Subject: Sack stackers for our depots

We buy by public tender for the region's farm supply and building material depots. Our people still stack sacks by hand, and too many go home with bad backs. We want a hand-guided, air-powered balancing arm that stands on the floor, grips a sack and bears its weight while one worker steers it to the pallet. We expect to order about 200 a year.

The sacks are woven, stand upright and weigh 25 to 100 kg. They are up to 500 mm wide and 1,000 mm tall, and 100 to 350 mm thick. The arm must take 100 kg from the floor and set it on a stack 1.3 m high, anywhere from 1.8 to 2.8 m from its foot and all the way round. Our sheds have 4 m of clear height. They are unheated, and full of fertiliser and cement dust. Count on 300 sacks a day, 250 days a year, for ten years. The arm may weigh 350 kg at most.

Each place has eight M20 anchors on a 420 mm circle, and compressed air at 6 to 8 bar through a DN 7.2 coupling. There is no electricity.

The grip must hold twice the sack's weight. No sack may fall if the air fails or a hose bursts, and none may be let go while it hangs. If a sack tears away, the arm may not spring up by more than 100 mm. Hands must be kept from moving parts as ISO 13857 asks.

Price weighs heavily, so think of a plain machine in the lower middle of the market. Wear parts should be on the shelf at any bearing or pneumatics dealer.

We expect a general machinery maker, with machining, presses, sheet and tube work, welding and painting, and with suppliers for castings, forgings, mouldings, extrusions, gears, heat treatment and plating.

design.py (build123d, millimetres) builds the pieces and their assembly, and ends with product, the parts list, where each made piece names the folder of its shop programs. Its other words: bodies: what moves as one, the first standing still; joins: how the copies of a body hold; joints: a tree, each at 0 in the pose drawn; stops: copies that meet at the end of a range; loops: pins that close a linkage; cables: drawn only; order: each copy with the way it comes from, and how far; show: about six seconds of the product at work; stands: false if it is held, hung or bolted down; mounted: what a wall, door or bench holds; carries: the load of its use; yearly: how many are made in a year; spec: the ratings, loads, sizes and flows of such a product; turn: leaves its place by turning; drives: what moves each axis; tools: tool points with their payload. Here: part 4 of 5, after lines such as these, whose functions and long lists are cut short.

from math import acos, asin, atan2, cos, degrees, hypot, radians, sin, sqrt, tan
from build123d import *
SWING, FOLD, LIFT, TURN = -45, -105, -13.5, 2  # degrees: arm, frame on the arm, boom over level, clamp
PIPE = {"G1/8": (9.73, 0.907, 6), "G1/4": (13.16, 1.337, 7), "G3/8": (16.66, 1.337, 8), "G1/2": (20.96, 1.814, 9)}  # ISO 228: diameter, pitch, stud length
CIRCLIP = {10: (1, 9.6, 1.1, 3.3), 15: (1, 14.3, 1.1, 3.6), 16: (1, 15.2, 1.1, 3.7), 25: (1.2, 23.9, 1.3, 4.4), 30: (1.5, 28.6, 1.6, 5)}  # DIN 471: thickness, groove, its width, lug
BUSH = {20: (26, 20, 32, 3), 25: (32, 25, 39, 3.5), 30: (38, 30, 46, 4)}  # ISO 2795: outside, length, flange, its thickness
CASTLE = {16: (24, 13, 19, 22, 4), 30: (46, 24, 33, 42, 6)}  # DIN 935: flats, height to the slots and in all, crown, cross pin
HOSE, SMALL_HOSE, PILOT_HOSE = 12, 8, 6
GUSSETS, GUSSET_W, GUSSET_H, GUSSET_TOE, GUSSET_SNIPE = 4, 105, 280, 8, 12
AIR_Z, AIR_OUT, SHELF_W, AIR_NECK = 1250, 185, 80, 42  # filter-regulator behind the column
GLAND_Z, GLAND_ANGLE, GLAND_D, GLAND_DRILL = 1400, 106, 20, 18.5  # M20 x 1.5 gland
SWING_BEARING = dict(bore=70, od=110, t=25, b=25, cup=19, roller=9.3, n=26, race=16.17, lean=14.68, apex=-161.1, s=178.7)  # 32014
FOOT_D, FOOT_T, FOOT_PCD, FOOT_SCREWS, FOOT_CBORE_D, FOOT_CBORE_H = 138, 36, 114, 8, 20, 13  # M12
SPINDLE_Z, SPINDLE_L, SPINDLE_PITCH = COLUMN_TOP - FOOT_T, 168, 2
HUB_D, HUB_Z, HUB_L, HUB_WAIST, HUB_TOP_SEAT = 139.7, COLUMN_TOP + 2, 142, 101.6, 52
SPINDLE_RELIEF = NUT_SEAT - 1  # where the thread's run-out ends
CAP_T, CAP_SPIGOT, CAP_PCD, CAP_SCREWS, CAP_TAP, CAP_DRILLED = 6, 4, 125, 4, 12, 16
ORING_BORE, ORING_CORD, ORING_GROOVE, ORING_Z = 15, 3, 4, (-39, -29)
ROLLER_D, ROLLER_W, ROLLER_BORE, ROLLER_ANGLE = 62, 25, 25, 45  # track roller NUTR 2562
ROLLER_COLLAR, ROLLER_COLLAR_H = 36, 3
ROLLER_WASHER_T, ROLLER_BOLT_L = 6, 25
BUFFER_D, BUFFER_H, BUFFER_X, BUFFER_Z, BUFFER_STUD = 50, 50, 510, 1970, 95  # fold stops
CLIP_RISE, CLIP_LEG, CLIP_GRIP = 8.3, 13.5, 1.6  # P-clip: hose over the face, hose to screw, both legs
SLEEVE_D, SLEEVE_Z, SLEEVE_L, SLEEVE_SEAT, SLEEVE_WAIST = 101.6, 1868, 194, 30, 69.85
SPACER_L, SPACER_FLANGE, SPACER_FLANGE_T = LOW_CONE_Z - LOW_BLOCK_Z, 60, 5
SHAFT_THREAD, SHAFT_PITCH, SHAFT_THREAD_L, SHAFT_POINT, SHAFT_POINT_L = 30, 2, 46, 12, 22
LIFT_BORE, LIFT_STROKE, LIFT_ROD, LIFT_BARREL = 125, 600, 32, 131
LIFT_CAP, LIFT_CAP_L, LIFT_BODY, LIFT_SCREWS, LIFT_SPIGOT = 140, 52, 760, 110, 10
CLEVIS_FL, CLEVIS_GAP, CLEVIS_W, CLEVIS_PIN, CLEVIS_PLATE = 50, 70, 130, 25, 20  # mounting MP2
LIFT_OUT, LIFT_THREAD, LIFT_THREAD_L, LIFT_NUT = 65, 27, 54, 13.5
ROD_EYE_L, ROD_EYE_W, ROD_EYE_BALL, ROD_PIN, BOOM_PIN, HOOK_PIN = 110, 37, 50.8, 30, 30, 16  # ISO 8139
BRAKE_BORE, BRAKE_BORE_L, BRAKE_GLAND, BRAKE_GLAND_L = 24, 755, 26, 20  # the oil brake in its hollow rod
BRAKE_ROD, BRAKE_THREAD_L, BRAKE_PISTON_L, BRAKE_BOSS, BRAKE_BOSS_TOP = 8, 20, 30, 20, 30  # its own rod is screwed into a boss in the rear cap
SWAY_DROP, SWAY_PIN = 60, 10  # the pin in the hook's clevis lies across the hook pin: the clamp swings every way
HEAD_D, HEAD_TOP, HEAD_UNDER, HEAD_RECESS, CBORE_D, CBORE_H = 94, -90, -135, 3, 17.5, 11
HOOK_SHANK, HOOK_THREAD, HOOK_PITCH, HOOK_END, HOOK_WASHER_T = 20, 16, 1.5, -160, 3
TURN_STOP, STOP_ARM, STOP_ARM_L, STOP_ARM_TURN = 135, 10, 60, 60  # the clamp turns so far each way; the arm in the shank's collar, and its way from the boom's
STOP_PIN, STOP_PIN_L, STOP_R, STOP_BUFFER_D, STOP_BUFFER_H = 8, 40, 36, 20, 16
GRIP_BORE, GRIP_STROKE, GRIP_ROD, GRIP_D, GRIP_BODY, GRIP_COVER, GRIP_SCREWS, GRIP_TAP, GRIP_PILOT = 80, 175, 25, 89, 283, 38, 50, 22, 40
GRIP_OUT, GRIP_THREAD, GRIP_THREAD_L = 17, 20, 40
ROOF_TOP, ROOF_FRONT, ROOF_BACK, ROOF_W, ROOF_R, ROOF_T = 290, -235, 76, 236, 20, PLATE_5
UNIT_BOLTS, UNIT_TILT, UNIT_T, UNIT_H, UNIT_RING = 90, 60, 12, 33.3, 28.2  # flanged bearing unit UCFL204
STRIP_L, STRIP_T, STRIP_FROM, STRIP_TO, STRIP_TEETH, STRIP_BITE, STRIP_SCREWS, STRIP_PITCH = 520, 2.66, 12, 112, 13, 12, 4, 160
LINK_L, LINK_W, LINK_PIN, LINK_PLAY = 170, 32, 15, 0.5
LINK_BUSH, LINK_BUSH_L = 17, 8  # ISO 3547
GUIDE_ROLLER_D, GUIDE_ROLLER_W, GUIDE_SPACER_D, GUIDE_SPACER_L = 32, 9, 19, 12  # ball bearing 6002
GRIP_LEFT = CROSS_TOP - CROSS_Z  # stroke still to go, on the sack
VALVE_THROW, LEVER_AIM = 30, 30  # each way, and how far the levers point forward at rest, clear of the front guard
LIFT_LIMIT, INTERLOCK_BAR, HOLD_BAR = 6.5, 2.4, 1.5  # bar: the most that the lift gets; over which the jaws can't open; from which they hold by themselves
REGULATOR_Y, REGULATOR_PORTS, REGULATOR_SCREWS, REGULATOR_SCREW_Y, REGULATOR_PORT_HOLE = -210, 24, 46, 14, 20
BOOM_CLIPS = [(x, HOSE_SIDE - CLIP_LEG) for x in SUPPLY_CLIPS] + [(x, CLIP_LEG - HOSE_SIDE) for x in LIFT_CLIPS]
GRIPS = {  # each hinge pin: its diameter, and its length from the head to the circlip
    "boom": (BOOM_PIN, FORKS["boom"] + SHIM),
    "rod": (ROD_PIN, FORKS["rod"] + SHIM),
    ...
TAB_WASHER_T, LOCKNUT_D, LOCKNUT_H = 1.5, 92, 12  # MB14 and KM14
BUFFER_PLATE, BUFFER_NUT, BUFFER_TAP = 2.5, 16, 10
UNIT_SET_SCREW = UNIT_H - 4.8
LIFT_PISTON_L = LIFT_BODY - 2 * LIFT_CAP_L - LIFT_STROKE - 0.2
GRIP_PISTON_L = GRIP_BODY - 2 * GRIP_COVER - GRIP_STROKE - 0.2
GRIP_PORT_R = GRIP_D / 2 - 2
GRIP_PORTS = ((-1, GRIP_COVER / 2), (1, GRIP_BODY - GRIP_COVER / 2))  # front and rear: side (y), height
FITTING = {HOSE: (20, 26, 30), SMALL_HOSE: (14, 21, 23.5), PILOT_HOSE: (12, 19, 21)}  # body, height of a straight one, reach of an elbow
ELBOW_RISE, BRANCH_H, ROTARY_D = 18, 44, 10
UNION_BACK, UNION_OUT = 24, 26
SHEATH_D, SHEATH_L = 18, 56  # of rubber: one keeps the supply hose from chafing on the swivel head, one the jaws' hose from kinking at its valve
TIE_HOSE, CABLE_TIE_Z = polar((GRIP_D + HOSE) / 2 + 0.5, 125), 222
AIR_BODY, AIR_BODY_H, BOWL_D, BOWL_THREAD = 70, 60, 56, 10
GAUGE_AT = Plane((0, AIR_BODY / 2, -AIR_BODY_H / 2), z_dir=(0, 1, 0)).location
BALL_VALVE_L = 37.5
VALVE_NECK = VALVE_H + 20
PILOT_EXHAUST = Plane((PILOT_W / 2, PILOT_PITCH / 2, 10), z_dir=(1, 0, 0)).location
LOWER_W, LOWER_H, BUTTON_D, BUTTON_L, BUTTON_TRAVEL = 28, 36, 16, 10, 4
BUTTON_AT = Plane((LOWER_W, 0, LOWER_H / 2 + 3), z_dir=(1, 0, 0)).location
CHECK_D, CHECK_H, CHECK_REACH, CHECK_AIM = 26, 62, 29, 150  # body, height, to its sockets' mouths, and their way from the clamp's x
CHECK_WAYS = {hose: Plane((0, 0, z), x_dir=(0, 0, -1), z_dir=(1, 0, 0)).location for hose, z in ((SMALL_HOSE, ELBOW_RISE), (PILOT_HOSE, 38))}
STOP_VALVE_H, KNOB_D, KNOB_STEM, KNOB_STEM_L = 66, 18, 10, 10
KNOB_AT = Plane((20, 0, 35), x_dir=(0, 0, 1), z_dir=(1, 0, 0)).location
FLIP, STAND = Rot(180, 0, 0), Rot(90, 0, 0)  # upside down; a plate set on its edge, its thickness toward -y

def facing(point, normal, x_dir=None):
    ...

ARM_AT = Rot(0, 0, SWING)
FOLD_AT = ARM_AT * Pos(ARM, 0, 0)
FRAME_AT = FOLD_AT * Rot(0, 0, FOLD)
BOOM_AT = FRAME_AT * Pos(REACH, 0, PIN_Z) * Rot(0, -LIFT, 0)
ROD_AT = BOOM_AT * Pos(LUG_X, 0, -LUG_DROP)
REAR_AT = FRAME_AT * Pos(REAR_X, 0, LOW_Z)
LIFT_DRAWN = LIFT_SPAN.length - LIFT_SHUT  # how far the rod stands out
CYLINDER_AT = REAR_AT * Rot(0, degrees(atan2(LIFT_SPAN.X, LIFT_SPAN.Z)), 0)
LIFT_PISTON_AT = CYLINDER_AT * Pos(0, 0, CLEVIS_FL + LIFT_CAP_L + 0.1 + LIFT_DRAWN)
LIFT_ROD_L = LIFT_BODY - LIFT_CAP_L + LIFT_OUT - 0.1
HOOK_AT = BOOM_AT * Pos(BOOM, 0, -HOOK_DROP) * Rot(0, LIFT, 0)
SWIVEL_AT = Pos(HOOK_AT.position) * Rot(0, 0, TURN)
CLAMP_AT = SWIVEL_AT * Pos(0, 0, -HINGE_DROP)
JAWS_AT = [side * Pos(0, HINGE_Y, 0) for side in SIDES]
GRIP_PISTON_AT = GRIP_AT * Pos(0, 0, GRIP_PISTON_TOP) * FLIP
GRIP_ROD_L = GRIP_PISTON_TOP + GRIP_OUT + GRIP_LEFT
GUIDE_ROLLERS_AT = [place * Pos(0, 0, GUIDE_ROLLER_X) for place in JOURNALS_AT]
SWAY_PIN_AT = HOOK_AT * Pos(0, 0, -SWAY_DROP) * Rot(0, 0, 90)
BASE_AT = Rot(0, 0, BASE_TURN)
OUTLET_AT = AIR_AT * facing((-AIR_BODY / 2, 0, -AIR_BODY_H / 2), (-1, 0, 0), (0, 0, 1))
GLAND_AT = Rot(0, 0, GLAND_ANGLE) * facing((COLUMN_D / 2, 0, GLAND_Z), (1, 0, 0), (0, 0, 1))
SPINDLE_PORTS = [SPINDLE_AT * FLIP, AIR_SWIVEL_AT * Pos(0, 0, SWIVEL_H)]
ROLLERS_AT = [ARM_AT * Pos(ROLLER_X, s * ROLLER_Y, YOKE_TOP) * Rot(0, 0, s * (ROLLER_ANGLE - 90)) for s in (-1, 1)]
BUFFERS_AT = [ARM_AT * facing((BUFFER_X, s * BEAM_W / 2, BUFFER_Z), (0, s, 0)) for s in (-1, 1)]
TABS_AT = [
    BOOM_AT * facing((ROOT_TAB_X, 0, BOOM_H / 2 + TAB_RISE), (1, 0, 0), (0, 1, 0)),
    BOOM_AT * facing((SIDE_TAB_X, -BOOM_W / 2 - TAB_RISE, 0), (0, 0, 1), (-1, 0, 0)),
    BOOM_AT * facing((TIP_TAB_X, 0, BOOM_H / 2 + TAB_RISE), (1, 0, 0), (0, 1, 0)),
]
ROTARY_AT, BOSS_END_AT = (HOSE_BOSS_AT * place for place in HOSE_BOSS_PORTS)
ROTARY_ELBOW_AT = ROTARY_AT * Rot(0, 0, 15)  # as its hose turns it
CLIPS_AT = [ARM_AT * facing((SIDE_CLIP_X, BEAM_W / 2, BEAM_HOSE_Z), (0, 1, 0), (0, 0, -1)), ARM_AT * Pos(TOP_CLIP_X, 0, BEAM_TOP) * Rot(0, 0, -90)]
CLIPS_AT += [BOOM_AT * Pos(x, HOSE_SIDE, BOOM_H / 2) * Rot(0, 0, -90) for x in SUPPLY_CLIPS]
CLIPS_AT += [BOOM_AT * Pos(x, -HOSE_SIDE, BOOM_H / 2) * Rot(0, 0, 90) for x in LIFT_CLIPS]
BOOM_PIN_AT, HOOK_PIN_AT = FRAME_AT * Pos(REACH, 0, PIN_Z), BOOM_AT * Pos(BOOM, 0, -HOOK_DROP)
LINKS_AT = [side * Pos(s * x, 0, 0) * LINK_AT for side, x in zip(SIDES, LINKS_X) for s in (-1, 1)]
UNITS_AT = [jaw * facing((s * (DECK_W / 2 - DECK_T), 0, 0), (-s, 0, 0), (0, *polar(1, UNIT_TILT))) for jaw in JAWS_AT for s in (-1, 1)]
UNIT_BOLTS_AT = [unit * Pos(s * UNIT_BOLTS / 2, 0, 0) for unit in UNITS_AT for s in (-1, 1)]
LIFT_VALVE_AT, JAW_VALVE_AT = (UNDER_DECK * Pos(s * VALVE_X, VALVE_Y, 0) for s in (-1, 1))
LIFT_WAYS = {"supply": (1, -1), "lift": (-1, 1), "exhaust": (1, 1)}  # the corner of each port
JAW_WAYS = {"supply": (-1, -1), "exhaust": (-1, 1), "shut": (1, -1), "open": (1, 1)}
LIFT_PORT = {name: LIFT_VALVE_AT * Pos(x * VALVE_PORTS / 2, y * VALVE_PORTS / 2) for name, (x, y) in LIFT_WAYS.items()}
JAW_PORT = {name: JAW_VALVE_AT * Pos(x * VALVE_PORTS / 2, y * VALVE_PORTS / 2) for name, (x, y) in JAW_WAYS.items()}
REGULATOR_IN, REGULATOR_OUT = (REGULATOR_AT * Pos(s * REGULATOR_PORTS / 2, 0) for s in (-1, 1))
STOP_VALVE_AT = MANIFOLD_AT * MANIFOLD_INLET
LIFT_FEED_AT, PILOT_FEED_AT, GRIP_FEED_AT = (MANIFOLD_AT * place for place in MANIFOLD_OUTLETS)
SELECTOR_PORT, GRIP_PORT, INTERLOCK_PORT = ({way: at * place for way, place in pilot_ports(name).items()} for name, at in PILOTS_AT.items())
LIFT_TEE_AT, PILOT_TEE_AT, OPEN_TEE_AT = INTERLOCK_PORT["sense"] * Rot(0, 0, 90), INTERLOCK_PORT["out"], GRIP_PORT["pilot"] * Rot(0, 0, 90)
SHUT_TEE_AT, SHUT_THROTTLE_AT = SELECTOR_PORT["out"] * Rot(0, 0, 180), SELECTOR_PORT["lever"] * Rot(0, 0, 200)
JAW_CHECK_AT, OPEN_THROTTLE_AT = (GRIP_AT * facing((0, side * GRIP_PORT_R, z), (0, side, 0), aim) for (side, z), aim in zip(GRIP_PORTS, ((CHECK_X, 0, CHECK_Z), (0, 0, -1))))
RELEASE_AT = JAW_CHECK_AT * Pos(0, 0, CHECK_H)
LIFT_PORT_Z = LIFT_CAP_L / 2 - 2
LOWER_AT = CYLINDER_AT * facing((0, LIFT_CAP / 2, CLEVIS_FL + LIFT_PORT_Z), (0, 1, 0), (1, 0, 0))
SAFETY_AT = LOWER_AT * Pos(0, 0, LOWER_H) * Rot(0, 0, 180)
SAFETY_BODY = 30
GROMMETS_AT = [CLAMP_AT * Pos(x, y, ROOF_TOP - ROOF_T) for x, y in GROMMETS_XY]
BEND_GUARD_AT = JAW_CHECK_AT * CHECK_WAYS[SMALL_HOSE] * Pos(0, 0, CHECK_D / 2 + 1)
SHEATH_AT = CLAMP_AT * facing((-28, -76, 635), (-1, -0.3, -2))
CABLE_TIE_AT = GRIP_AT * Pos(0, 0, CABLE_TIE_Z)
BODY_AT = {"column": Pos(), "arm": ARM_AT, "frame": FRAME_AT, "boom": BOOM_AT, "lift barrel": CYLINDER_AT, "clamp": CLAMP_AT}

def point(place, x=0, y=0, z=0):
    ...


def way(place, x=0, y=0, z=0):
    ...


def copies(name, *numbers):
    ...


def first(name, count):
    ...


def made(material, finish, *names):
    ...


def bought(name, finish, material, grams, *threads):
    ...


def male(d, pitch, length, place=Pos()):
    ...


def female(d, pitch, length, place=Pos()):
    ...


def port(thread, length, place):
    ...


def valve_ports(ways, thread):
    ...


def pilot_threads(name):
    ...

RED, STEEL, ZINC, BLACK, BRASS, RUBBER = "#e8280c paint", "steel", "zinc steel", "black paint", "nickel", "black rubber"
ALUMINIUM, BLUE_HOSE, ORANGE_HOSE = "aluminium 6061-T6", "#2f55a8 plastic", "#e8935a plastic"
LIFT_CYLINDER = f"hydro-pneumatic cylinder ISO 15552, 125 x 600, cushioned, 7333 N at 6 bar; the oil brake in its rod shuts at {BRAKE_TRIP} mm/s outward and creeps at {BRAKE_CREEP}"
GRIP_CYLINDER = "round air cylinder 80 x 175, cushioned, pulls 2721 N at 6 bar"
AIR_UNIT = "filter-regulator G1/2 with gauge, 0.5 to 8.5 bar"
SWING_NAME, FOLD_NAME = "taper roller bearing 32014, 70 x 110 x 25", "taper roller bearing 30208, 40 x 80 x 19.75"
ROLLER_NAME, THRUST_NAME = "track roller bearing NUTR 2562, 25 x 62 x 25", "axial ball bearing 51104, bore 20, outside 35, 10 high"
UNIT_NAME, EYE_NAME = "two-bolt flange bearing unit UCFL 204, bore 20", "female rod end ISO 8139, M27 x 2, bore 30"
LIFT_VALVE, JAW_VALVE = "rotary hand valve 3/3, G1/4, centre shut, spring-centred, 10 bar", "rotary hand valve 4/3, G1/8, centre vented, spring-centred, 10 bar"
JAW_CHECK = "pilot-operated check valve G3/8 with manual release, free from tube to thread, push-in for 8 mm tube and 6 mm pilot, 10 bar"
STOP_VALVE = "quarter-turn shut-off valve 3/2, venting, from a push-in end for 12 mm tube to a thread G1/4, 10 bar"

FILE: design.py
LOWERING_VALVE = "push-button bleed valve G1/2, male and female, spring return, with throttle, 10 bar"
ROTARY_NAME = "push-in rotary elbow with ball bearing, G3/8, 12 mm tube, 10 bar"
BUFFER_NAME, CIRCLIP_NAME = "rubber buffer 50 x 50, one tapped hole M10", "shaft circlip DIN 471 {} x {}, groove {} x {}"
LIFT_CAP_PORT = port("G1/2", 14, facing((0, LIFT_CAP / 2, LIFT_PORT_Z), (0, 1, 0)))
GRIP_GRID = list(GridLocations(GRIP_SCREWS, GRIP_SCREWS, 2, 2))


def circlip_entry(d, grams):
    return bought(CIRCLIP_NAME.format(d, *CIRCLIP[d][:3]), "blackened steel", "spring steel", grams)


def bush_entry(d, grams):
    return bought("flanged sintered bush {} x {} x {}, flange {} x {}".format(d, *BUSH[d]), "bronze", "sintered bronze", grams)


def fitting_entry(thread, hose, grams):
    return bought(f"push-in pneumatic fitting {thread}, {hose} mm tube, straight, 10 bar", "blackened steel", "brass", grams, male(*PIPE[thread]))


def elbow_entry(thread, hose, grams):
    return bought(f"push-in swivel elbow for {hose} mm tube, thread {thread}, 10 bar", "black plastic", "brass", grams, male(*PIPE[thread]))


def tee_entry(thread, hose, branch, grams):
    return bought(f"push-in swivel tee for {hose} and {branch} mm tube, thread {thread}, 10 bar", "black plastic", "brass", grams, male(*PIPE[thread]))


def flow_control_entry(thread, hose, grams):
    return bought(f"one-way flow control elbow {thread}, push-in for {hose} mm tube, throttled from tube to thread and free back, 10 bar", "black plastic", "brass", grams, male(*PIPE[thread]))


def castle_entry(d, pitch, finish, grams):
    return bought(f"castle nut DIN 935 M{d} x {pitch}, class 8", finish, STEEL, grams, female(d, pitch, CASTLE[d][2], FLIP))


PIECES = {
    **made("mild steel S235", RED, "Base plate", "Gusset", "Column", "Air shelf", "End cap", "Hose tab", "Hand hole cover", "Box front", "Handle", "Crossbar"),
    **made("mild steel S235", RED, "Box partition", "Rear guard"),
    **made("mild steel S235", BLACK, "Front guard"),
    **made("structural steel S355", RED, "Head flange", "Hub", "Beam", "Drop tube", "Brace", "Knee stub", "Fold sleeve", "Roller yoke", "Hub cap"),
    **made("structural steel S355", RED, "Top block", "Low block", "Chord", "Tie", "Post", "Head cheek", "Rear stub", "Rear boss", "Hose boss"),
    **made("structural steel S355", RED, "Boom", "Boom boss", "Rod lug", "Tip eye", "Jaw", "Jaw rib", "Jaw lever", "Jaw shaft"),
    **made("structural steel S355", RED, "Clamp frame", "Box side", "Roof", "Crosshead guide"),
    **made("steel C45", RED, "Column neck"),
    **made("structural steel S355", ZINC, "Link", "Grip strip", "Rod spacer", "Low spacer"),
    **made("steel C45", ZINC, "Roller pin", "Boom pin", "Rod pin", "Rear pin", "Hook pin", "Sway pin", "Lever pin", "Link pin", "Crosshead"),
    **made("alloy steel 42CrMo4", STEEL, "Spindle"),
    **made("alloy steel 42CrMo4", ZINC, "Fold shaft", "Hook shank"),
    **made(ALUMINIUM, BLACK, "Air swivel", "Swivel head"),
    **made(ALUMINIUM, "aluminium", "Swivel housing", "Manifold"),
    "Spindle screw": {"bought": "ISO4762 M12x40"},
    "Roof screw": {"bought": "ISO4762 M10x20"},
    "Head screw": {"bought": "ISO4762 M10x90"},
    "Cap screw": {"bought": "ISO4762 M6x16"},
    "Swivel screw": {"bought": "ISO4762 M5x35"},
    "Clevis screw": {"bought": "ISO4762 M12x25"},
    "Strip screw": {"bought": "ISO7380 M8x16"},
    "Strip nut": {"bought": "ISO7040 M8"},
    "Manifold screw": {"bought": "ISO4762 M6x12"},
    "Valve screw": {"bought": "ISO4762 M5x55"},
    "Pilot valve screw": {"bought": "ISO4762 M5x12"},
    "Guard screw": {"bought": "ISO7380 M5x12"},
    "Guard nut": {"bought": "ISO7040 M5"},
    "Valve nut": {"bought": "ISO7040 M5"},
    "Clip screw": {"bought": "ISO7380 M4x6"},
    "Cover screw": {"bought": "ISO7380 M6x10"},
    "Buffer stud": {"bought": f"ROD M10x{BUFFER_STUD}"},
    "Set screw": {"bought": "ISO4026 M6x5"},
    "Shaft screw": {"bought": "ISO4026 M8x8"},
    "Bearing bolt": {"bought": "ISO4017 M10x30"},
    "Bearing nut": {"bought": "ISO7040 M10"},
    "Hook washer": {"bought": "ISO7089 M16"},
    "Stop arm": {"bought": f"ISO2338 {STOP_ARM}x{STOP_ARM_L}"},
    "Stop pin": {"bought": f"ISO2338 {STOP_PIN}x{STOP_PIN_L}"},
    "Guide roller": {"bought": "BEARING 6002"},
    "Guide roller core": {"bought": "BEARING 6002"},
    "Crosshead nut": {"bought": "ISO4035 M20x1.5"},
    "O-ring": {"bought": f"ORING {ORING_BORE}x{ORING_CORD}", "material": "rubber NBR"},
    "Roller bolt": bought(f"hex flange bolt M12 x {ROLLER_BOLT_L}, class 8.8, zinc plated, DIN 6921", ZINC, "steel, class 8.8", 45.8, male(12, 1.75, ROLLER_BOLT_L - 3.5, Pos(0, 0, -3.5))),
    "Roller washer": bought(f"thick washer DIN 7349, 13 x 30 x {ROLLER_WASHER_T}", ZINC, STEEL, 27),
    "Pin shim": bought("shim ring 30 x 42 x 1, steel, DIN 988", STEEL, STEEL, 5.3),
    "Hook shim": bought("shim ring 16 x 22 x 1, steel, DIN 988", STEEL, STEEL, 1.4),
    "Fold washer": bought("washer ISO 7089, 31 x 56 x 4", "blackened steel", STEEL, 54),
    "Fold nut": castle_entry(SHAFT_THREAD, SHAFT_PITCH, "blackened steel", 250),
    "Hook nut": castle_entry(HOOK_THREAD, HOOK_PITCH, ZINC, 37),
    "Fold nut pin": bought("slotted spring pin ISO 8752 6 x 40, heavy duty, 26.04 kN", "blackened steel", "spring steel", 5.3),
    "Hook nut pin": bought("slotted spring pin ISO 8752 4 x 24, heavy duty, 11.24 kN", "blackened steel", "spring steel", 1.4),
    "Lift rod nut": bought("thin nut ISO 8675 M27 x 2", ZINC, STEEL, 92, female(LIFT_THREAD, 2, LIFT_NUT, FLIP)),
    "Tab washer": bought("tab washer DIN 5406 MB14", STEEL, STEEL, 33),
    "Spindle nut": bought("slotted lock nut DIN 981 KM14, M70 x 2", STEEL, STEEL, 228, female(SWING_BEARING["bore"], SPINDLE_PITCH, LOCKNUT_H, FLIP)),
    "Boom circlip": circlip_entry(BOOM_PIN, 3.2),
    "Rear circlip": circlip_entry(CLEVIS_PIN, 1.8),
    "Roller circlip": circlip_entry(ROLLER_BORE, 1.8),
    "Hook circlip": circlip_entry(HOOK_PIN, 0.8),
    "Sway circlip": circlip_entry(SWAY_PIN, 0.4),
    "Link circlip": circlip_entry(LINK_PIN, 0.7),
    "Guide circlip": circlip_entry(LINK_PIN, 0.7),
    "Swing bearing cup": bought(SWING_NAME, STEEL, "bearing steel 100Cr6", 265),
    "Swing bearing cone": bought(SWING_NAME, STEEL, "bearing steel 100Cr6", 575),
    "Fold bearing cup": bought(FOLD_NAME, STEEL, "bearing steel 100Cr6", 139),
    "Fold bearing cone": bought(FOLD_NAME, STEEL, "bearing steel 100Cr6", 281),
    "Swing seal": bought("rotary shaft seal 90 x 110 x 12, type A, nbr", RUBBER, "rubber NBR", 83),
    "Fold seal": bought("rotary shaft seal 50 x 80 x 8, type A, nbr", RUBBER, "rubber NBR", 50),
    "Roller": bought(ROLLER_NAME, STEEL, "bearing steel 100Cr6", 330),
    "Roller core": bought(ROLLER_NAME, STEEL, "bearing steel 100Cr6", 120),
    "Thrust housing washer": bought(THRUST_NAME, STEEL, "bearing steel 100Cr6", 14.4),
    "Thrust shaft washer": bought(THRUST_NAME, STEEL, "bearing steel 100Cr6", 24.6),
    "Jaw bearing housing": bought(UNIT_NAME, BLACK, "cast iron", 388),
    "Jaw bearing ring": bought(UNIT_NAME, STEEL, "bearing steel 100Cr6", 72, female(6, 1, 4.1, facing((UNIT_RING / 2, 0, UNIT_SET_SCREW), (1, 0, 0)))),
    "Boom bush": bush_entry(BOOM_PIN, 99),
    "Rear bush": bush_entry(CLEVIS_PIN, 61),
    "Swivel bush": bush_entry(HOOK_SHANK, 35),
    "Link bush": bought(f"wrapped composite bush {LINK_PIN} x {LINK_BUSH} x {LINK_BUSH_L}", STEEL, STEEL, 3),
    "Guide spacer": bought(f"sintered bush {LINK_PIN} x {GUIDE_SPACER_D} x {GUIDE_SPACER_L}", "bronze", "sintered bronze", 8.5),
    "Stop buffer": bought(f"hollow rubber spring {STOP_BUFFER_D} x {STOP_BUFFER_H}, for a pin of {STOP_PIN}", RUBBER, "rubber CR", 5.5),
    "Grease nipple": bought("straight cone-head grease nipple, thread M8 x 1", ZINC, STEEL, 4.4, male(8, 1, 5.5)),
    "Buffer plate": bought(BUFFER_NAME, ZINC, STEEL, 43, female(10, 1.5, BUFFER_TAP, FLIP)),
    "Buffer": bought(BUFFER_NAME, RUBBER, "rubber NR", 99),
    "Hook": bought("forged clevis hook with latch, grade 80, working load 800 kg", ZINC, "alloy steel 42CrMo4", 160),
    "Lift rear cap": bought(LIFT_CYLINDER, BLACK, "aluminium A380", 1900, LIFT_CAP_PORT, *[female(12, 1.75, 20, place * FLIP) for place in GridLocations(LIFT_SCREWS, LIFT_SCREWS, 2, 2)],
                            female(BRAKE_ROD, 1, BRAKE_THREAD_L, Pos(0, 0, BRAKE_BOSS_TOP))),
    "Lift front cap": bought(LIFT_CYLINDER, BLACK, "aluminium A380", 2100, LIFT_CAP_PORT),
    "Lift barrel": bought(LIFT_CYLINDER, "#66737f paint", "aluminium 6063-T6", 3300),
    "Lift rod bush": bought(LIFT_CYLINDER, "bronze", "sintered bronze", 110),
    "Lift piston": bought(LIFT_CYLINDER, "aluminium", "aluminium A380", 1500, female(LIFT_ROD, 1.5, LIFT_PISTON_L, FLIP)),
    "Lift piston seal": bought(LIFT_CYLINDER, RUBBER, "rubber NBR", 30),
    "Lift wear band": bought(LIFT_CYLINDER, "white plastic", "acetal (POM)", 38),
    "Lift rod": bought(LIFT_CYLINDER, "chrome", "steel C45", 2700, male(LIFT_ROD, 1.5, LIFT_PISTON_L, FLIP), male(LIFT_THREAD, 2, LIFT_THREAD_L, Pos(0, 0, LIFT_ROD_L + LIFT_THREAD_L)),
                       female(BRAKE_GLAND, 1, BRAKE_GLAND_L, FLIP)),  # with its oil
    "Brake rod": bought(LIFT_CYLINDER, "chrome", "steel C45", 370, male(BRAKE_ROD, 1, BRAKE_THREAD_L)),
    "Brake gland": bought(LIFT_CYLINDER, "brass", "brass", 80, male(BRAKE_GLAND, 1, BRAKE_GLAND_L, FLIP)),
    "Clevis": bought("rear clevis ISO 15552 MP2 for bore 125", BLACK, "ductile iron", 3400),
    "Rod eye": bought(EYE_NAME, ZINC, STEEL, 850, female(LIFT_THREAD, 2, 51, Pos(0, 0, -ROD_EYE_L) * FLIP)),
    "Rod eye ball": bought(EYE_NAME, STEEL, "bearing steel 100Cr6", 280),
    "Grip barrel": bought(GRIP_CYLINDER, "#dcdad8 paint", "aluminium 6063-T6", 2100, *[female(10, 1.5, GRIP_TAP, place * end) for place in GRIP_GRID for end in (FLIP, Pos(0, 0, GRIP_BODY))],
                          *[port("G3/8", 10, facing((0, side * GRIP_PORT_R, z), (0, side, 0))) for side, z in GRIP_PORTS]),
    "Grip piston": bought(GRIP_CYLINDER, "aluminium", "aluminium A380", 400, female(GRIP_ROD, 1.5, GRIP_PISTON_L, FLIP)),
    "Grip piston seal": bought(GRIP_CYLINDER, RUBBER, "rubber NBR", 15),
    "Grip wear band": bought(GRIP_CYLINDER, "white plastic", "acetal (POM)", 18),
    "Grip rod": bought(GRIP_CYLINDER, "chrome", "steel C45", 1100, male(GRIP_ROD, 1.5, GRIP_PISTON_L, FLIP), male(GRIP_THREAD, 1.5, GRIP_THREAD_L, Pos(0, 0, GRIP_ROD_L + GRIP_THREAD_L))),
    "Filter-regulator": bought(AIR_UNIT, "light grey paint", "aluminium A380", 520, male(AIR_NECK, 1.5, 16, Pos(0, 0, 16)), port("G1/4", 9, GAUGE_AT), female(BOWL_D, 2, BOWL_THREAD, Pos(0, 0, -AIR_BODY_H) * FLIP),
                               *[port("G1/2", 12, facing((s * AIR_BODY / 2, 0, -AIR_BODY_H / 2), (s, 0, 0))) for s in (-1, 1)]),
    "Filter bowl": bought(AIR_UNIT, "clear", "PC", 95, male(BOWL_D, 2, BOWL_THREAD)),
    "Gauge": bought(AIR_UNIT, BLACK, STEEL, 80, male(*PIPE["G1/4"])),
    "Panel nut": bought("panel nut M42 x 1.5", "black plastic", "PA6", 7, female(AIR_NECK, 1.5, 7, FLIP)),

    "Shut-off valve": bought("mini ball valve G1/2, male and female, venting, 16 bar", BRASS, "brass", 110, male(*PIPE["G1/2"]), port("G1/2", 11, Pos(0, 0, BALL_VALVE_L))),
    "Inlet plug": bought("quick-coupling plug DN 7.2, G1/2", BRASS, "brass", 45, male(*PIPE["G1/2"])),
    "Supply elbow": elbow_entry("G1/2", HOSE, 60),
    "Open throttle": flow_control_entry("G3/8", SMALL_HOSE, 55),
    "Shut throttle": flow_control_entry("G1/4", PILOT_HOSE, 32),
    "Spindle fitting": fitting_entry("G3/8", HOSE, 45),
    "Boss fitting": fitting_entry("G3/8", HOSE, 45),
    "Stop valve": bought(STOP_VALVE, "black plastic", "PBT-GF30", 55, male(*PIPE["G1/4"])),
    "Stop knob": bought(STOP_VALVE, BLUE_HOSE, "acetal (POM)", 4),
    "Pilot fitting": fitting_entry("G1/8", PILOT_HOSE, 8),
    "Pilot feed fitting": fitting_entry("G1/4", PILOT_HOSE, 15),
    "Lift tee": tee_entry("G1/4", HOSE, SMALL_HOSE, 44),
    "Grip tee": tee_entry("G1/4", SMALL_HOSE, PILOT_HOSE, 26),
    "Open tee": tee_entry("G1/8", SMALL_HOSE, PILOT_HOSE, 20),
    "Pilot tee": tee_entry("G1/8", PILOT_HOSE, PILOT_HOSE, 15),
    "Rotary stud": bought(ROTARY_NAME, BRASS, "brass", 35, male(*PIPE["G3/8"])),
    "Rotary elbow": bought(ROTARY_NAME, "black plastic", "brass", 40),
    "Small fitting": fitting_entry("G1/4", SMALL_HOSE, 18),
    "Hose-burst valve": bought("hose-burst valve G1/2, push-in elbow for 12 mm tube, 10 bar", BLACK, "brass", 140, male(*PIPE["G1/2"])),
    "Breather": bought("sintered silencer G1/2, with throttle", "bronze", "sintered bronze", 35, male(*PIPE["G1/2"])),
    "Silencer": bought("sintered silencer G1/4, with throttle", "bronze", "sintered bronze", 14, male(*PIPE["G1/4"])),
    "Pilot silencer": bought("sintered silencer G1/8", "bronze", "sintered bronze", 7, male(*PIPE["G1/8"])),
    "Manifold plug": bought("screw plug DIN 906, R1/4", ZINC, STEEL, 6, male(*PIPE["G1/4"][:2], 8)),
    "Bulkhead union": bought("push-in bulkhead union, 12 mm tube, M20 x 1, 10 bar", "black plastic", "PBT-GF30", 32, male(20, 1, 20, Pos(0, 0, 20))),
    "Union nut": bought("panel nut M20 x 1", "blackened steel", "brass", 9, female(20, 1, 6, FLIP)),
    "Lift throttle": bought("push-in fitting G1/4 for 8 mm tube, with a fixed orifice of 2, 10 bar", BRASS, "brass", 20, male(*PIPE["G1/4"])),
    "Check valve": bought("check valve G1/4, push-in for 8 mm tube, free from tube to thread, 10 bar", BRASS, "brass", 25, male(*PIPE["G1/4"])),
    "Jaw check valve": bought(JAW_CHECK, BLACK, "aluminium 6061-T6", 110, male(*PIPE["G3/8"])),
    "Release button": bought(JAW_CHECK, "black plastic", "acetal (POM)", 3),
    "Bend guard": bought("bend guard sleeve 13.5 x 18, 56 long", RUBBER, "rubber EPDM", 7),
    "Hose guard": bought("hose guard sleeve for 12 mm, 56 long", RUBBER, "rubber EPDM", 10),
    "Gland": bought("cable gland M20 x 1.5, for 7 to 13 mm", "black plastic", "PA6", 12, male(GLAND_D, 1.5, 9)),
    "Grommet": {**bought("push-in rubber grommet 15 x 20, for a wall of 4.8", RUBBER, "rubber EPDM", 2.5), "flexible": True},
    "Hose clip": bought("hose clip for 12 mm, steel band, for a screw M4", RED, STEEL, 7),
    "Cable tie": {**bought("cable tie 7.6 x 380", "black plastic", "PA6", 4), "flexible": True},
    "Handle plug": bought("ribbed tube plug for 25.4 x 1.6", RUBBER, "TPE", 4),
    "Lift valve": bought(LIFT_VALVE, BLACK, "aluminium A380", 500, *valve_ports(LIFT_WAYS, "G1/4")),
    "Lift lever": bought(LIFT_VALVE, BLACK, STEEL, 120),
    "Jaw valve": bought(JAW_VALVE, BLACK, "aluminium A380", 500, *valve_ports(JAW_WAYS, "G1/8")),
    "Jaw valve lever": bought(JAW_VALVE, BLACK, STEEL, 120),
    "Balance regulator": bought(f"relieving regulator G1/4, 0.5 to 8 bar, with a locking knob, set to {LIFT_LIMIT} bar", "light grey paint", "aluminium A380", 300, *[port("G1/4", 9, Pos(s * REGULATOR_PORTS / 2, 0)) for s in (-1, 1)]),
    "Selector valve": bought(f"pressure sequence valve 3/2, G1/4, spring return, for pressure at any port, 10 bar, set to {HOLD_BAR} bar", BLACK, "aluminium A380", 150, *pilot_threads("selector")),
    "Grip valve": bought("air-piloted valve 3/2, G1/4, normally open, spring return, 10 bar", BLACK, "aluminium A380", 130, *pilot_threads("grip"), port("G1/4", 9, PILOT_EXHAUST)),
    "Interlock valve": bought(f"pressure sequence valve 3/2, G1/8, normally open, sensing port G1/4, 10 bar, set to {INTERLOCK_BAR} bar", BLACK, "aluminium A380", 110, *pilot_threads("interlock")),
    "Lowering valve": bought(LOWERING_VALVE, BLACK, "brass", 170, male(*PIPE["G1/2"]), port("G1/2", 11, Pos(0, 0, LOWER_H))),
    "Lowering button": bought(LOWERING_VALVE, "black plastic", "acetal (POM)", 3),
    "Sack": {**bought("woven sack of 50 kg", "#8a9463 fabric", "fabric", 50000), "prop": True},
}
PIECES["Spindle"]["threads"] = [male(SWING_BEARING["bore"], SPINDLE_PITCH, SPINDLE_L - SPINDLE_RELIEF, Pos(0, 0, SPINDLE_L))]

# What moves as one.
ARM_WELDED = ["Hub-1", "Beam-1", "Drop tube-1", "Brace-1", "Knee stub-1", "Fold sleeve-1", "Roller yoke-1"]
FRAME_WELDED = ["Top block-1", "Low block-1", "Chord-1", "Chord-2", "Tie-1", "Post-1", "End cap-1", "End cap-2", "Head cheek-1", "Head cheek-2", "Rear stub-1", "Rear boss-1", "Hose boss-1"]
BOOM_WELDED = ["Boom-1", "Boom boss-1", "End cap-3", *first("Rod lug", 2), *first("Tip eye", 2), *first("Hose tab", 3)]
LIFT_FIXED = ["Lift rear cap-1", "Lift barrel-1", "Lift front cap-1", "Lift rod bush-1", "Brake rod-1"]
LIFT_MOVING = ["Lift rod-1", "Lift piston-1", *first("Lift piston seal", 2), "Lift wear band-1", "Brake gland-1"]
GRIP_MOVING = ["Grip rod-1", "Grip piston-1", *first("Grip piston seal", 2), "Grip wear band-1"]
BOOM_CLIP_NUMBERS = range(len(CLIPS_AT) - len(BOOM_CLIPS) + 1, len(CLIPS_AT) + 1)
JAW_NAMES, JAW_PINS = ("near", "far"), ("Lever pin-1", "Link pin-1")


def pair(name, n):
    """The two copies that belong to jaw or link n."""
    return copies(name, 2 * n - 1, 2 * n)


def strip_row(name, n):
    return copies(name, *range(STRIP_SCREWS * (n - 1) + 1, STRIP_SCREWS * n + 1))


BODIES = {
    "column": ["Column-1"],
    "arm": [*ARM_WELDED, *first("Swing bearing cup", 2), "Swing seal-1", *first("Roller pin", 2), *first("Roller washer", 2), *first("Roller bolt", 2),
            *first("Roller core", 2), *first("Roller circlip", 2), "Hub cap-1", "Buffer stud-1",
            *first("Cap screw", CAP_SCREWS), "Air swivel-1", *first("O-ring", 2), *first("Swivel screw", 2), "Spindle fitting-2", *first("Grease nipple", 2), *first("Buffer plate", 2),
            *first("Buffer", 2), *first("Fold bearing cup", 2), *first("Fold seal", 2), *first("Hose clip", 2), *first("Clip screw", 2)],
    "near roller": ["Roller-1"],
    "far roller": ["Roller-2"],
    "frame": [*FRAME_WELDED, *first("Fold bearing cone", 2), "Low spacer-1", "Fold shaft-1", "Fold washer-1", "Fold nut-1", "Fold nut pin-1", "Shaft screw-1", "Rotary stud-1", "Boss fitting-1",
              *first("Rear bush", 2), "Boom pin-1", "Pin shim-1", "Boom circlip-1"],
    "rotary elbow": ["Rotary elbow-1"],
    "boom": [*BOOM_WELDED, *first("Boom bush", 2), *first("Rod spacer", 2), "Rod pin-1", "Pin shim-2", "Boom circlip-2", "Rod eye ball-1", "Hook pin-1", "Hook shim-1", "Hook circlip-1",
             *first("Bulkhead union", 3), *first("Union nut", 3), *copies("Hose clip", *BOOM_CLIP_NUMBERS), *copies("Clip screw", *BOOM_CLIP_NUMBERS)],
    "lift barrel": [*LIFT_FIXED, "Clevis-1", *first("Clevis screw", 4), "Rear pin-1", "Rear circlip-1", "Lowering valve-1", "Hose-burst valve-1", "Breather-1"],
    "lowering button": ["Lowering button-1"],
    "lift rod": [*LIFT_MOVING, "Lift rod nut-1", "Rod eye-1"],
    "hook": ["Hook-1", "Sway pin-1", "Sway circlip-1"],
    "hook shank": ["Hook shank-1", "Stop arm-1", "Thrust shaft washer-1", "Hook washer-1", "Hook nut-1", "Hook nut pin-1"],
    "clamp": ["Clamp frame-1", "Box front-1", *first("Box side", 2), "Roof-1", *first("Crosshead guide", 2), "Handle-1", "Crossbar-1", *first("Handle plug", 2),
              "Box partition-1", "Front guard-1", "Rear guard-1", *first("Guard screw", 8), *first("Guard nut", 4),
              "Swivel head-1", "Swivel bush-1", *first("Stop pin", 2), *first("Stop buffer", 2), "Thrust housing washer-1", "Swivel housing-1",
              *first("Head screw", 4), "Grip barrel-1", *first("Roof screw", 4), *first("Jaw bearing housing", 4), *first("Bearing bolt", 8), *first("Bearing nut", 8),
              "Manifold-1", *first("Manifold plug", 2), *first("Manifold screw", 2), "Lift valve-1", "Jaw valve-1", "Balance regulator-1", *first("Valve screw", 6), *first("Valve nut", 6),
              "Selector valve-1", "Grip valve-1", "Interlock valve-1", *first("Pilot valve screw", 6), "Stop valve-1", "Jaw check valve-1", "Bend guard-1",
              "Lift throttle-1", "Shut throttle-1", "Open throttle-1", "Check valve-1", "Pilot feed fitting-1", *first("Small fitting", 7), *first("Pilot fitting", 5),
              "Lift tee-1", "Grip tee-1", "Open tee-1", "Pilot tee-1", *first("Silencer", 2), "Pilot silencer-1", *first("Grommet", 2), "Cable tie-1",
              "Hose guard-1",
              "Sack-1"],  # the sack is no part of the clamp: the jaws hold it, and let it go
    "grip rod": [*GRIP_MOVING, "Crosshead-1", "Crosshead nut-1", *first("Guide spacer", 2), *first("Guide roller core", 2), *first("Guide circlip", 2)],
    **{f"guide roller {n}": [f"Guide roller-{n}"] for n in (1, 2)},
    **{f"{name} jaw": [f"Jaw-{n}", *pair("Jaw rib", n), *pair("Jaw lever", n), f"Jaw shaft-{n}", f"Grip strip-{n}", *strip_row("Strip screw", n), *strip_row("Strip nut", n),
                       JAW_PINS[n - 1], f"Link circlip-{n}", *pair("Jaw bearing ring", n), *pair("Set screw", n)] for n, name in enumerate(JAW_NAMES, 1)},
    **{f"link {n}": [f"Link-{n}", *pair("Link bush", n)] for n in (1, 2, 3, 4)},
    "release button": ["Release button-1"],
    "stop knob": ["Stop knob-1"],
    "lift lever": ["Lift lever-1"],
    "jaw lever": ["Jaw valve lever-1"],
}


def joined(how, hub, *others):
    return [[other, hub, how] for other in others]


# Every weld is MIG, made before the paint: a full-penetration butt weld under the column's neck, which is preheated, and fillets elsewhere.
JOINS = [
    *joined("weld", "Column neck-1", "Column-1", "Head flange-1"),
    *joined("weld", "Column-1", "Base plate-1", "Air shelf-1", *first("Gusset", GUSSETS)),
    *joined("weld", "Base plate-1", *first("Gusset", GUSSETS)),
    *joined("weld", "Beam-1", "Hub-1", "Fold sleeve-1", "Drop tube-1", "Knee stub-1"),
    *joined("weld", "Drop tube-1", "Brace-1", "Roller yoke-1"),
    *joined("weld", "Knee stub-1", "Brace-1", "Fold sleeve-1"),
    *joined("weld", "Post-1", "Chord-1", "Chord-2", "Tie-1", "End cap-1", "End cap-2", "Head cheek-1", "Head cheek-2", "Rear stub-1"),
    *joined("weld", "Top block-1", "Chord-2", "Tie-1", "Hose boss-1"),
    *joined("weld", "Low block-1", "Chord-1"),
    *joined("weld", "Rear stub-1", "Rear boss-1"),
    *joined("weld", *BOOM_WELDED),
    *joined("weld", "Box front-1", "Clamp frame-1", "Roof-1", *first("Box side", 2)),
    *[join for side in first("Box side", 2) + first("Crosshead guide", 2) for join in joined("weld", side, "Clamp frame-1", "Roof-1")],
    *joined("weld", "Handle-1", "Roof-1", "Crossbar-1"),
    *joined("weld", "Crossbar-1", "Clamp frame-1"),
    *joined("weld", "Box partition-1", *first("Box side", 2)),
    *[join for n in (1, 2) for join in joined("weld", f"Jaw shaft-{n}", *pair("Jaw lever", n), *pair("Jaw rib", n)) + joined("weld", f"Jaw-{n}", *pair("Jaw rib", n))],
    *joined("press", "Hub-1", *first("Swing bearing cup", 2), "Swing seal-1"),
    *joined("press", "Fold sleeve-1", *first("Fold bearing cup", 2), *first("Fold seal", 2)),
    *joined("press", "Fold shaft-1", "Fold nut pin-1"),
    *[join for n in (1, 2, 3, 4) for join in joined("press", f"Link-{n}", *pair("Link bush", n))],
    *joined("press", "Rear boss-1", *first("Rear bush", 2)),
    *joined("press", "Boom boss-1", *first("Boom bush", 2)),
    *joined("press", "Swivel head-1", "Swivel bush-1", *first("Stop pin", 2)),
    *[[f"Stop buffer-{n}", f"Stop pin-{n}", "press"] for n in (1, 2)],
    *joined("press", "Handle-1", *first("Handle plug", 2)),
    *joined("press", "Hook shank-1", "Stop arm-1", "Thrust shaft washer-1", "Hook nut pin-1"),
    *joined("press", "Lift front cap-1", "Lift rod bush-1"),
    *joined("tie", "Grip barrel-1", "Cable tie-1"),
    *joined("press", "Jaw check valve-1", "Bend guard-1"),
    *joined("snap", "Roof-1", *first("Grommet", 2)),
    *[[clip, pin, "snap"] for clip, pin in zip(
        [*first("Roller circlip", 2), *first("Boom circlip", 2), "Rear circlip-1", "Hook circlip-1", "Sway circlip-1", *first("Link circlip", 2), *first("Guide circlip", 2)],
        [*first("Roller pin", 2), "Boom pin-1", "Rod pin-1", "Rear pin-1", "Hook pin-1", "Sway pin-1", *JAW_PINS, "Crosshead-1", "Crosshead-1"])],
]

# The axes. Swing, fold and turn are pushed by hand and have no brake. The frame folds until its post meets a buffer, and the clamp
# turns until the arm in the hook's shank meets one; the cushioned ends of the two cylinders' strokes bound the boom and the jaws.
FOLD_STOP, LIFT_LOW, LIFT_HIGH = 165.5, -36, 33
TURN_MIDDLE = SWING + FOLD + STOP_ARM_TURN + 90 - TURN
PLUMB, LEVEL = [0, 0, 1], way(FRAME_AT, y=-1)


def hinge(name, on, moves, place, axis, **more):
    return {"name": name, "type": "hinge", "on": on, "moves": moves, "at": point(place), "axis": axis, **more}


def slide(name, on, moves, place, axis, low, high, **more):
    return {"name": name, "type": "slide", "on": on, "moves": moves, "at": point(place), "axis": axis, "range": [round(low, 1), round(high, 1)], **more}


JOINTS = [
    hinge("swing", "column", "arm", Pos(0, 0, HUB_Z + HUB_L / 2), PLUMB),
    *[hinge(f"{name} roller", "arm", f"{name} roller", place * Pos(0, 0, ROLLER_COLLAR_H + ROLLER_W / 2), PLUMB) for name, place in zip(JAW_NAMES, ROLLERS_AT)],
    hinge("fold", "arm", "frame", FOLD_AT * Pos(0, 0, SLEEVE_Z + SLEEVE_L / 2), PLUMB, range=[-FOLD_STOP - FOLD, FOLD_STOP - FOLD]),
    hinge("rotary elbow", "frame", "rotary elbow", ROTARY_AT * Pos(0, 0, ELBOW_RISE / 2), PLUMB),
    hinge("lift", "frame", "boom", BOOM_AT, LEVEL, range=[LIFT_LOW - LIFT, LIFT_HIGH - LIFT]),
    hinge("lift barrel", "frame", "lift barrel", REAR_AT, LEVEL),
    slide("lift rod", "lift barrel", "lift rod", LIFT_PISTON_AT, way(CYLINDER_AT, z=1), -LIFT_DRAWN, LIFT_STROKE - LIFT_DRAWN),
    # The clamp's weight keeps it plumb on these two pins, which need no stops.
    hinge("hook", "boom", "hook", HOOK_AT, LEVEL, range=[-60, 60], holds_by="load"),
    hinge("sway", "hook", "hook shank", SWAY_PIN_AT, way(HOOK_AT, x=1), range=[-25, 25], holds_by="load"),
    hinge("turn", "hook shank", "clamp", SWIVEL_AT * Pos(0, 0, HEAD_TOP), PLUMB, range=[TURN_MIDDLE - TURN_STOP, TURN_MIDDLE + TURN_STOP]),
    slide("grip", "clamp", "grip rod", GRIP_PISTON_AT, [0, 0, -1], -GRIP_LEFT, GRIP_STROKE - GRIP_LEFT),
    *[hinge(f"guide roller {n}", "grip rod", f"guide roller {n}", place * Pos(0, 0, GUIDE_ROLLER_W / 2), way(CLAMP_AT, x=1)) for n, place in enumerate(GUIDE_ROLLERS_AT, 1)],
    *[hinge(f"{name} jaw", "clamp", f"{name} jaw", place, way(place, x=1)) for name, place in zip(JAW_NAMES, JAWS_AT)],
    *[hinge(f"link {n}", "grip rod", f"link {n}", place * Pos(-LINK_L / 2, 0, 0), way(CLAMP_AT, x=1)) for n, place in enumerate(LINKS_AT, 1)],
    # Each valve's own spring brings its lever or button back when it is let go.
    hinge("lift lever", "clamp", "lift lever", LIFT_VALVE_AT * Pos(0, 0, -VALVE_NECK), PLUMB, range=[-VALVE_THROW, VALVE_THROW], holds_by="hand"),
    hinge("jaw lever", "clamp", "jaw lever", JAW_VALVE_AT * Pos(0, 0, -VALVE_NECK), PLUMB, range=[-VALVE_THROW, VALVE_THROW], holds_by="hand"),
    slide("lowering button", "lift barrel", "lowering button", LOWER_AT * BUTTON_AT, way(LOWER_AT, x=-1), 0, BUTTON_TRAVEL, holds_by="hand"),
    slide("release button", "clamp", "release button", RELEASE_AT, way(RELEASE_AT, z=-1), 0, BUTTON_TRAVEL, holds_by="hand"),
    hinge("stop knob", "clamp", "stop knob", STOP_VALVE_AT * KNOB_AT, way(CLAMP_AT, x=1), range=[0, 90]),  # its seals keep it where it is put
]


# The hoses, of polyurethane.
def leave(body, place, *heights):
    return [(body, point(place, z=z), way(place, z=1)) for z in heights]


def enter(body, place, *heights):
    return [(body, point(place, z=z), way(place, z=-1)) for z in heights[::-1]]


def socket(mouth, d=HOSE):
    """The bottom and the mouth of a push-in end."""
    return mouth - 1.5 * d - 2, mouth


def via(body, *points):
    return [(body, point(BODY_AT[body], *p), None) for p in points]


def clipped(body, places, x=1):
    return [(body, point(place, z=CLIP_RISE), way(BODY_AT[body], x=x)) for place in places]


def hose(d, finish, stations):
    """Where a station has no direction, the hose heads from the one before to the one after."""
    points = [Vector(at) for _, at, _ in stations]
    through = []
    for k, (body, at, heading) in enumerate(stations):
        heading = heading or [round(v, 3) for v in ((points[k + 1] - points[k]).normalized() + (points[k] - points[k - 1]).normalized()).normalized()]
        through.append([body, at, heading])
    return {"d": d, "finish": finish, "through": through}


def on_clamp(d, start, end, *points):
    """A blue hose on the clamp. Each end is a straight fitting's place, or a place and the height of its mouth"""
    (start, out), (end, into) = (at if isinstance(at, tuple) else (at, FITTING[d][1]) for at in (start, end))
    return hose(d, BLUE_HOSE, leave("clamp", start, *socket(out, d)) + via("clamp", *points) + enter("clamp", end, *socket(into, d)))


BIG = socket(FITTING[HOSE][1])
OUTLET = Pos(0, 0, ELBOW_RISE) * Rot(0, 90, 0)
BIG_ELBOW, SMALL_ELBOW, PILOT_ELBOW = (socket(FITTING[d][2], d) for d in (HOSE, SMALL_HOSE, PILOT_HOSE))
FRONT, BACK, SAFETY_END = socket(UNION_OUT), socket(UNION_BACK), socket(FITTING[HOSE][2] + (SAFETY_BODY - FITTING[HOSE][0] - 1) / 2)
HOSES = [
    # The supply. Its slack at the fold lies flat, between the beam's top and the frame's middle chord, and follows the rotary elbow round:
    # it bends on a radius of 80 or more, where this tube bears 35.
    hose(HOSE, ORANGE_HOSE, leave("column", OUTLET_AT * OUTLET, *BIG_ELBOW) + enter("column", GLAND_AT, -15, 26)
         + [("column", [0, 0, GLAND_Z + 140], PLUMB)] + enter("column", SPINDLE_PORTS[0], *BIG)),
    hose(HOSE, ORANGE_HOSE, leave("arm", SPINDLE_PORTS[1], *BIG) + via("arm", (-15, -12, 2185), (-65, -50, 2230), (-120, -85, 2200), (-148, -85, 2130), (-142, -42, 2058), (-105, 20, 2030), (-48, 80, 2020), (45, 88, 2018))
         + clipped("arm", CLIPS_AT[:1]) + via("arm", (450, 46, 2047)) + clipped("arm", CLIPS_AT[1:2]) + via("arm", (710, 80, 2052), (840, 215, 2056))
         + enter("rotary elbow", ROTARY_ELBOW_AT * OUTLET, *BIG_ELBOW)),
    hose(HOSE, BLUE_HOSE, leave("frame", BOSS_END_AT, *BIG) + via("frame", (-197, 0, 2160), (-155, 0, 2290), (15, 0, 2425), (258, 0, 2483), (480, 0, 2438)) + enter("boom", TABS_AT[0] * FLIP, *BACK)),
    hose(HOSE, ORANGE_HOSE, leave("boom", TABS_AT[0], *FRONT) + clipped("boom", CLIPS_AT[2:5]) + via("boom", (1790, 19, 44), (1857, 27, 80), (1856, 21, 140), (1812, -9, 161), (1787, -41, 125)) + enter("boom", TABS_AT[1], *FRONT)),
    hose(HOSE, BLUE_HOSE, leave("boom", TABS_AT[1] * FLIP, *BACK) + via("clamp", (51, 27, 725), (36, -45, 698)) + leave("clamp", SHEATH_AT, 0, SHEATH_L)
         + via("clamp", (-48, -126, 468), (-3, -182, 394)) + enter("clamp", STOP_VALVE_AT, *socket(STOP_VALVE_H))),
    # The lift.
    on_clamp(SMALL_HOSE, LIFT_FEED_AT, REGULATOR_IN, (-3, -124, 253), (38, -141, 225), (-7, -204, 186)),
    on_clamp(SMALL_HOSE, REGULATOR_OUT, LIFT_PORT["supply"], (-3, -210, 194), (-38, -209, 195)),
    on_clamp(SMALL_HOSE, LIFT_PORT["lift"], (LIFT_TEE_AT, BRANCH_H), (-82, -163, 213), (-95, -144, 249), (-129, -131, 251)),
    hose(HOSE, ORANGE_HOSE, leave("clamp", LIFT_TEE_AT * OUTLET, *BIG_ELBOW) + via("clamp", (-140, 20, 222), (-124, 90, 284), (-50, 92, 348), (-44, 81, 437)) + leave("clamp", CABLE_TIE_AT * Pos(*TIE_HOSE), 4)
         + via("clamp", (-50, 95, 635), (-90, 99, 708), (-92, -36, 775)) + enter("boom", TABS_AT[2], *FRONT)),
    hose(HOSE, BLUE_HOSE, leave("boom", TABS_AT[2] * FLIP, *BACK) + via("boom", (1760, -12, 58), (1580, -14, 62)) + clipped("boom", CLIPS_AT[:4:-1], -1)
         + via("boom", (540, -10, 58), (412, 115, 70), (330, 255, -10)) + via("frame", (815, 245, 2190), (705, 160, 2055)) + enter("lift barrel", SAFETY_AT * OUTLET, *SAFETY_END)),
    # Shutting the jaws, and keeping them shut.
    on_clamp(PILOT_HOSE, PILOT_FEED_AT, JAW_PORT["supply"], (46, -156, 234), (51, -157, 207), (54, -203, 180)),
    on_clamp(PILOT_HOSE, JAW_PORT["shut"], (SHUT_THROTTLE_AT * OUTLET, PILOT_ELBOW[1]), (96, -204, 183)),
    on_clamp(SMALL_HOSE, GRIP_FEED_AT, GRIP_PORT["supply"], (107, -122, 243), (134, -78, 241)),
    on_clamp(SMALL_HOSE, GRIP_PORT["out"], SELECTOR_PORT["hold"], (146, -77, 220), (146, -98, 229), (146, -119, 221)),
    on_clamp(PILOT_HOSE, (SHUT_TEE_AT, BRANCH_H), SELECTOR_PORT["pilot"], (146, -160, 238), (146, -180, 245), (146, -198, 234)),
    hose(SMALL_HOSE, BLUE_HOSE, leave("clamp", SHUT_TEE_AT * OUTLET, *SMALL_ELBOW) + via("clamp", (58, -136, 211), (-49, -104, 240)) + leave("clamp", GROMMETS_AT[0], ROOF_T / 2)
         + via("clamp", (-100, -82, 325), (-94, -73, 341), (-79, -64, 348)) + enter("clamp", BEND_GUARD_AT, SHEATH_L) + enter("clamp", JAW_CHECK_AT * CHECK_WAYS[SMALL_HOSE], *socket(CHECK_REACH, SMALL_HOSE))),
    # Opening them.
    on_clamp(PILOT_HOSE, JAW_PORT["open"], INTERLOCK_PORT["in"], (56, -179, 201), (-60, -186, 217), (-133, -177, 219)),
    on_clamp(PILOT_HOSE, (PILOT_TEE_AT, BRANCH_H), (OPEN_TEE_AT, BRANCH_H), (-119, -148, 254), (0, -122, 263), (113, -96, 260), (140, -44, 253)),
    hose(PILOT_HOSE, BLUE_HOSE, leave("clamp", PILOT_TEE_AT * OUTLET, *PILOT_ELBOW) + via("clamp", (-111, -147, 200), (-91, -128, 228)) + leave("clamp", GROMMETS_AT[1], ROOF_T / 2)
         + via("clamp", (-77, -99, 326), (-51, -89, 332)) + enter("clamp", JAW_CHECK_AT * CHECK_WAYS[PILOT_HOSE], *socket(CHECK_REACH, PILOT_HOSE))),
    on_clamp(SMALL_HOSE, (OPEN_TEE_AT * OUTLET, SMALL_ELBOW[1]), (OPEN_THROTTLE_AT * OUTLET, SMALL_ELBOW[1]), (132, 126, 207), (-12, 153, 221), (-42, 113, 296), (-31, 97, 357)),
]


# The order of assembly. Each welded group is ground or honed, and painted, before its bearings go in. Every cone slides on by hand, as in a
# wheel's hub, and one nut sets each pair. The hub's seal and the fold's upper seal go in with the lip outward, as on a kingpin, so that
# surplus grease can leave. A screw, stud or nut that has no nylon ring or pin gets threadlocker, and each pipe thread its sealant.
# With the arm on its spindle, the roller pins are turned until both rollers touch their track, and then bolted. The hoses have
# no step here: the one in the column goes in before the hand hole is covered, the others last, through the windows of the clamp's box and
# through their clips, sleeves and cable tie
def put(names, place=Pos(), x=0, y=0, z=0):
    """It comes along a straight line, from that far off in the axes of the place."""
    names = [names] if isinstance(names, str) else names
    if not (x or y or z):
        return {"put": names}
    travel = Vector(x, y, z).length
    return {"put": names, "from": way(place, x / travel, y / travel, z / travel), "travel": round(travel)}


def led(name, place, *moves):
    """It comes by several straight moves, listed from its place outward."""
    return {"put": [name], "path": [way(place, *move) for move in moves]}


def each(names, places, **how):
    return [put(name, place, **how) for name, place in zip(names, places)]


def group(name, *steps):
    return {"group": name, "steps": list(steps)}


def pinned(pin, clip, place, name, *shim):
    return [*[put(ring, place, y=15) for ring in shim], put(pin, place, y=GRIPS[name][1] + 15), put(clip, place, y=-15)]


def union(n):
    return [put(f"Bulkhead union-{n}", TABS_AT[n - 1], z=-35), put(f"Union nut-{n}", TABS_AT[n - 1], z=30)]


def jaw_steps(n, *moves):
    at, units = JAWS_AT[n - 1], UNITS_AT[2 * n - 2:2 * n]
    return [
        group(f"jaw {n}", put(f"Jaw shaft-{n}"), *[put(f"{name}-{2 * n - k}", at, x=s * 200) for name in ("Jaw lever", "Jaw rib") for k, s in ((1, -1), (0, 1))], put(f"Jaw-{n}", at, y=150),
              put(f"Grip strip-{n}", at, y=-80), put(strip_row("Strip screw", n), at, z=30), put(strip_row("Strip nut", n), at, z=-30),
              *each(zip(pair("Jaw bearing housing", n), pair("Jaw bearing ring", n)), units, z=-45), *each(pair("Set screw", n), units, x=15)),
        led(f"@jaw {n}", CLAMP_AT, *moves),
        *[put(f"Bearing bolt-{k + 1}", UNIT_BOLTS_AT[k], z=-40) for k in range(4 * n - 4, 4 * n)],
        *[led(f"Bearing nut-{k + 1}", at, (25 if k % 4 < 2 else -25, 0, 0), (0, -100, 0), (0, 0, -450)) for k in range(4 * n - 4, 4 * n)],
    ]


def link_steps(n, side):
    return [group(f"link {n}", put(f"Link-{n}"), put(pair("Link bush", n), CLAMP_AT, x=15)), put(f"@link {n}", CLAMP_AT, x=side * 60)]


ORDER = [
    put("Base plate-1"), put("Column-1", z=100), *[put(f"Gusset-{k + 1}", BASE_AT * Rot(0, 0, 360 * k / GUSSETS), x=150) for k in range(GUSSETS)],
    group("column head", put("Column neck-1"), put("Head flange-1", z=50)), put("@column head", z=40), put("Air shelf-1", y=60),
    group("air unit", put(["Filter-regulator-1", "Filter bowl-1", "Gauge-1"]), put("Shut-off valve-1", x=30), put("Inlet plug-1", x=30), put("Supply elbow-1", x=-30)),
    put("@air unit", z=-90), put("Panel nut-1", z=70), put("Gland-1", GLAND_AT, z=30),
    group("spindle", put("Spindle-1"), put("Spindle fitting-1", z=-30)), put("@spindle", z=60), put(first("Spindle screw", FOOT_SCREWS), z=160),
    put("Hand hole cover-1", y=40), put(first("Cover screw", 2), y=30),
    group("arm", put("Beam-1"), put("Hub-1", ARM_AT, x=-60), put("Fold sleeve-1", ARM_AT, x=60), put("Knee stub-1", z=-80), put("Brace-1", ARM_AT, y=80), put("Drop tube-1", ARM_AT, y=90),
          put("Roller yoke-1", z=-40),
          put(first("Roller pin", 2), z=40), put(first("Roller washer", 2), z=-20), put(first("Roller bolt", 2), z=-40),
          put(["Roller core-1", "Roller-1"], z=50), put(["Roller core-2", "Roller-2"], z=50), put(first("Roller circlip", 2), z=20),
          put(["Swing bearing cup-1", "Swing bearing cone-1"], z=-60), put("Swing seal-1", z=-30),
          put(["Fold bearing cup-1", "Fold bearing cone-1"], z=-50), put(["Fold bearing cup-2", "Fold bearing cone-2"], z=50), put("Fold seal-1", z=-30), put("Fold seal-2", z=30),
          put(first("Grease nipple", 2), ARM_AT, y=20),
          put("Buffer stud-1", ARM_AT, y=110), *each([("Buffer plate-1", "Buffer-1"), ("Buffer plate-2", "Buffer-2")], BUFFERS_AT, z=40),
          *each(first("Hose clip", 2), CLIPS_AT, z=30), *each(first("Clip screw", 2), CLIPS_AT, z=30)),
    led("@arm", ARM_AT, (0, 0, 150), (400, 0, 0)),
    put(["Swing bearing cup-2", "Swing bearing cone-2"], z=80), put("Tab washer-1", z=50), put("Spindle nut-1", z=50), put("Hub cap-1", z=30), put(first("Cap screw", CAP_SCREWS), z=30),
    group("air swivel", put("Air swivel-1"), put("O-ring-2", z=-30), put("O-ring-1", z=-20), put("Spindle fitting-2", z=30)), put("@air swivel", z=60), put(first("Swivel screw", 2), z=50),
    group("frame", put("Post-1"), put("End cap-1", z=-30), put("End cap-2", z=30), *[put(name, FRAME_AT, x=-60) for name in ("Chord-1", "Chord-2", "Tie-1", "Low block-1", "Top block-1", "Hose boss-1")],
          put("Head cheek-1", FRAME_AT, y=-40), put("Head cheek-2", FRAME_AT, y=40), put("Rear stub-1", FRAME_AT, x=60), put("Rear boss-1", FRAME_AT, x=60),
          put("Rear bush-1", FRAME_AT, y=-40), put("Rear bush-2", FRAME_AT, y=40)),
    put("@frame", FRAME_AT, x=200), put("Low spacer-1", z=-SPACER_L - 20), put("Fold shaft-1", z=500), put("Fold washer-1", z=-80), put("Fold nut-1", z=-80), put("Fold nut pin-1", FRAME_AT, x=-50),
    put("Shaft screw-1", FRAME_AT, y=-30), put(["Rotary stud-1", "Rotary elbow-1"], z=-20), put("Boss fitting-1", BOSS_END_AT, z=20),
    group("boom", put("Boom-1"), put("Boom boss-1", BOOM_AT, x=-60), put("End cap-3", BOOM_AT, x=30), put("Rod lug-1", BOOM_AT, y=-30), put("Rod lug-2", BOOM_AT, y=30), put(first("Tip eye", 2), BOOM_AT, z=-30),
          put(copies("Hose tab", 1, 3), BOOM_AT, z=30), put("Hose tab-2", BOOM_AT, y=-30), put("Boom bush-1", BOOM_AT, y=-40), put("Boom bush-2", BOOM_AT, y=40), *union(1), *union(2), *union(3),
          put(copies("Hose clip", *BOOM_CLIP_NUMBERS), BOOM_AT, z=30), put(copies("Clip screw", *BOOM_CLIP_NUMBERS), BOOM_AT, z=30)),
    put("@boom", BOOM_AT, x=120), *pinned("Boom pin-1", "Boom circlip-1", BOOM_PIN_AT, "boom", "Pin shim-1"),

    group("lift cylinder", put(LIFT_FIXED + LIFT_MOVING), put("Clevis-1", CYLINDER_AT, z=-40), put(first("Clevis screw", 4), CYLINDER_AT, z=-80), put("Lift rod nut-1", CYLINDER_AT, z=70),
          put(["Rod eye-1", "Rod eye ball-1"], CYLINDER_AT, z=60), put(["Lowering valve-1", "Lowering button-1"], CYLINDER_AT, y=30), put(["Hose-burst valve-1", "Breather-1"], CYLINDER_AT, y=30)),
    put("@lift cylinder", CYLINDER_AT, x=160), *pinned("Rear pin-1", "Rear circlip-1", CYLINDER_AT, "rear"), put(first("Rod spacer", 2), BOOM_AT, z=-70), *pinned("Rod pin-1", "Boom circlip-2", ROD_AT, "rod", "Pin shim-2"),
    group("clamp", put("Clamp frame-1"), put("Box front-1", z=40), put(first("Box side", 2), z=40), put("Box partition-1", z=150),
          group("roof", put("Roof-1"), put(first("Crosshead guide", 2), z=-40)), put("@roof", z=250),
          put("Crossbar-1", CLAMP_AT, y=-40), put("Handle-1", z=200), put(first("Handle plug", 2), z=-30), put(first("Grommet", 2), z=30),
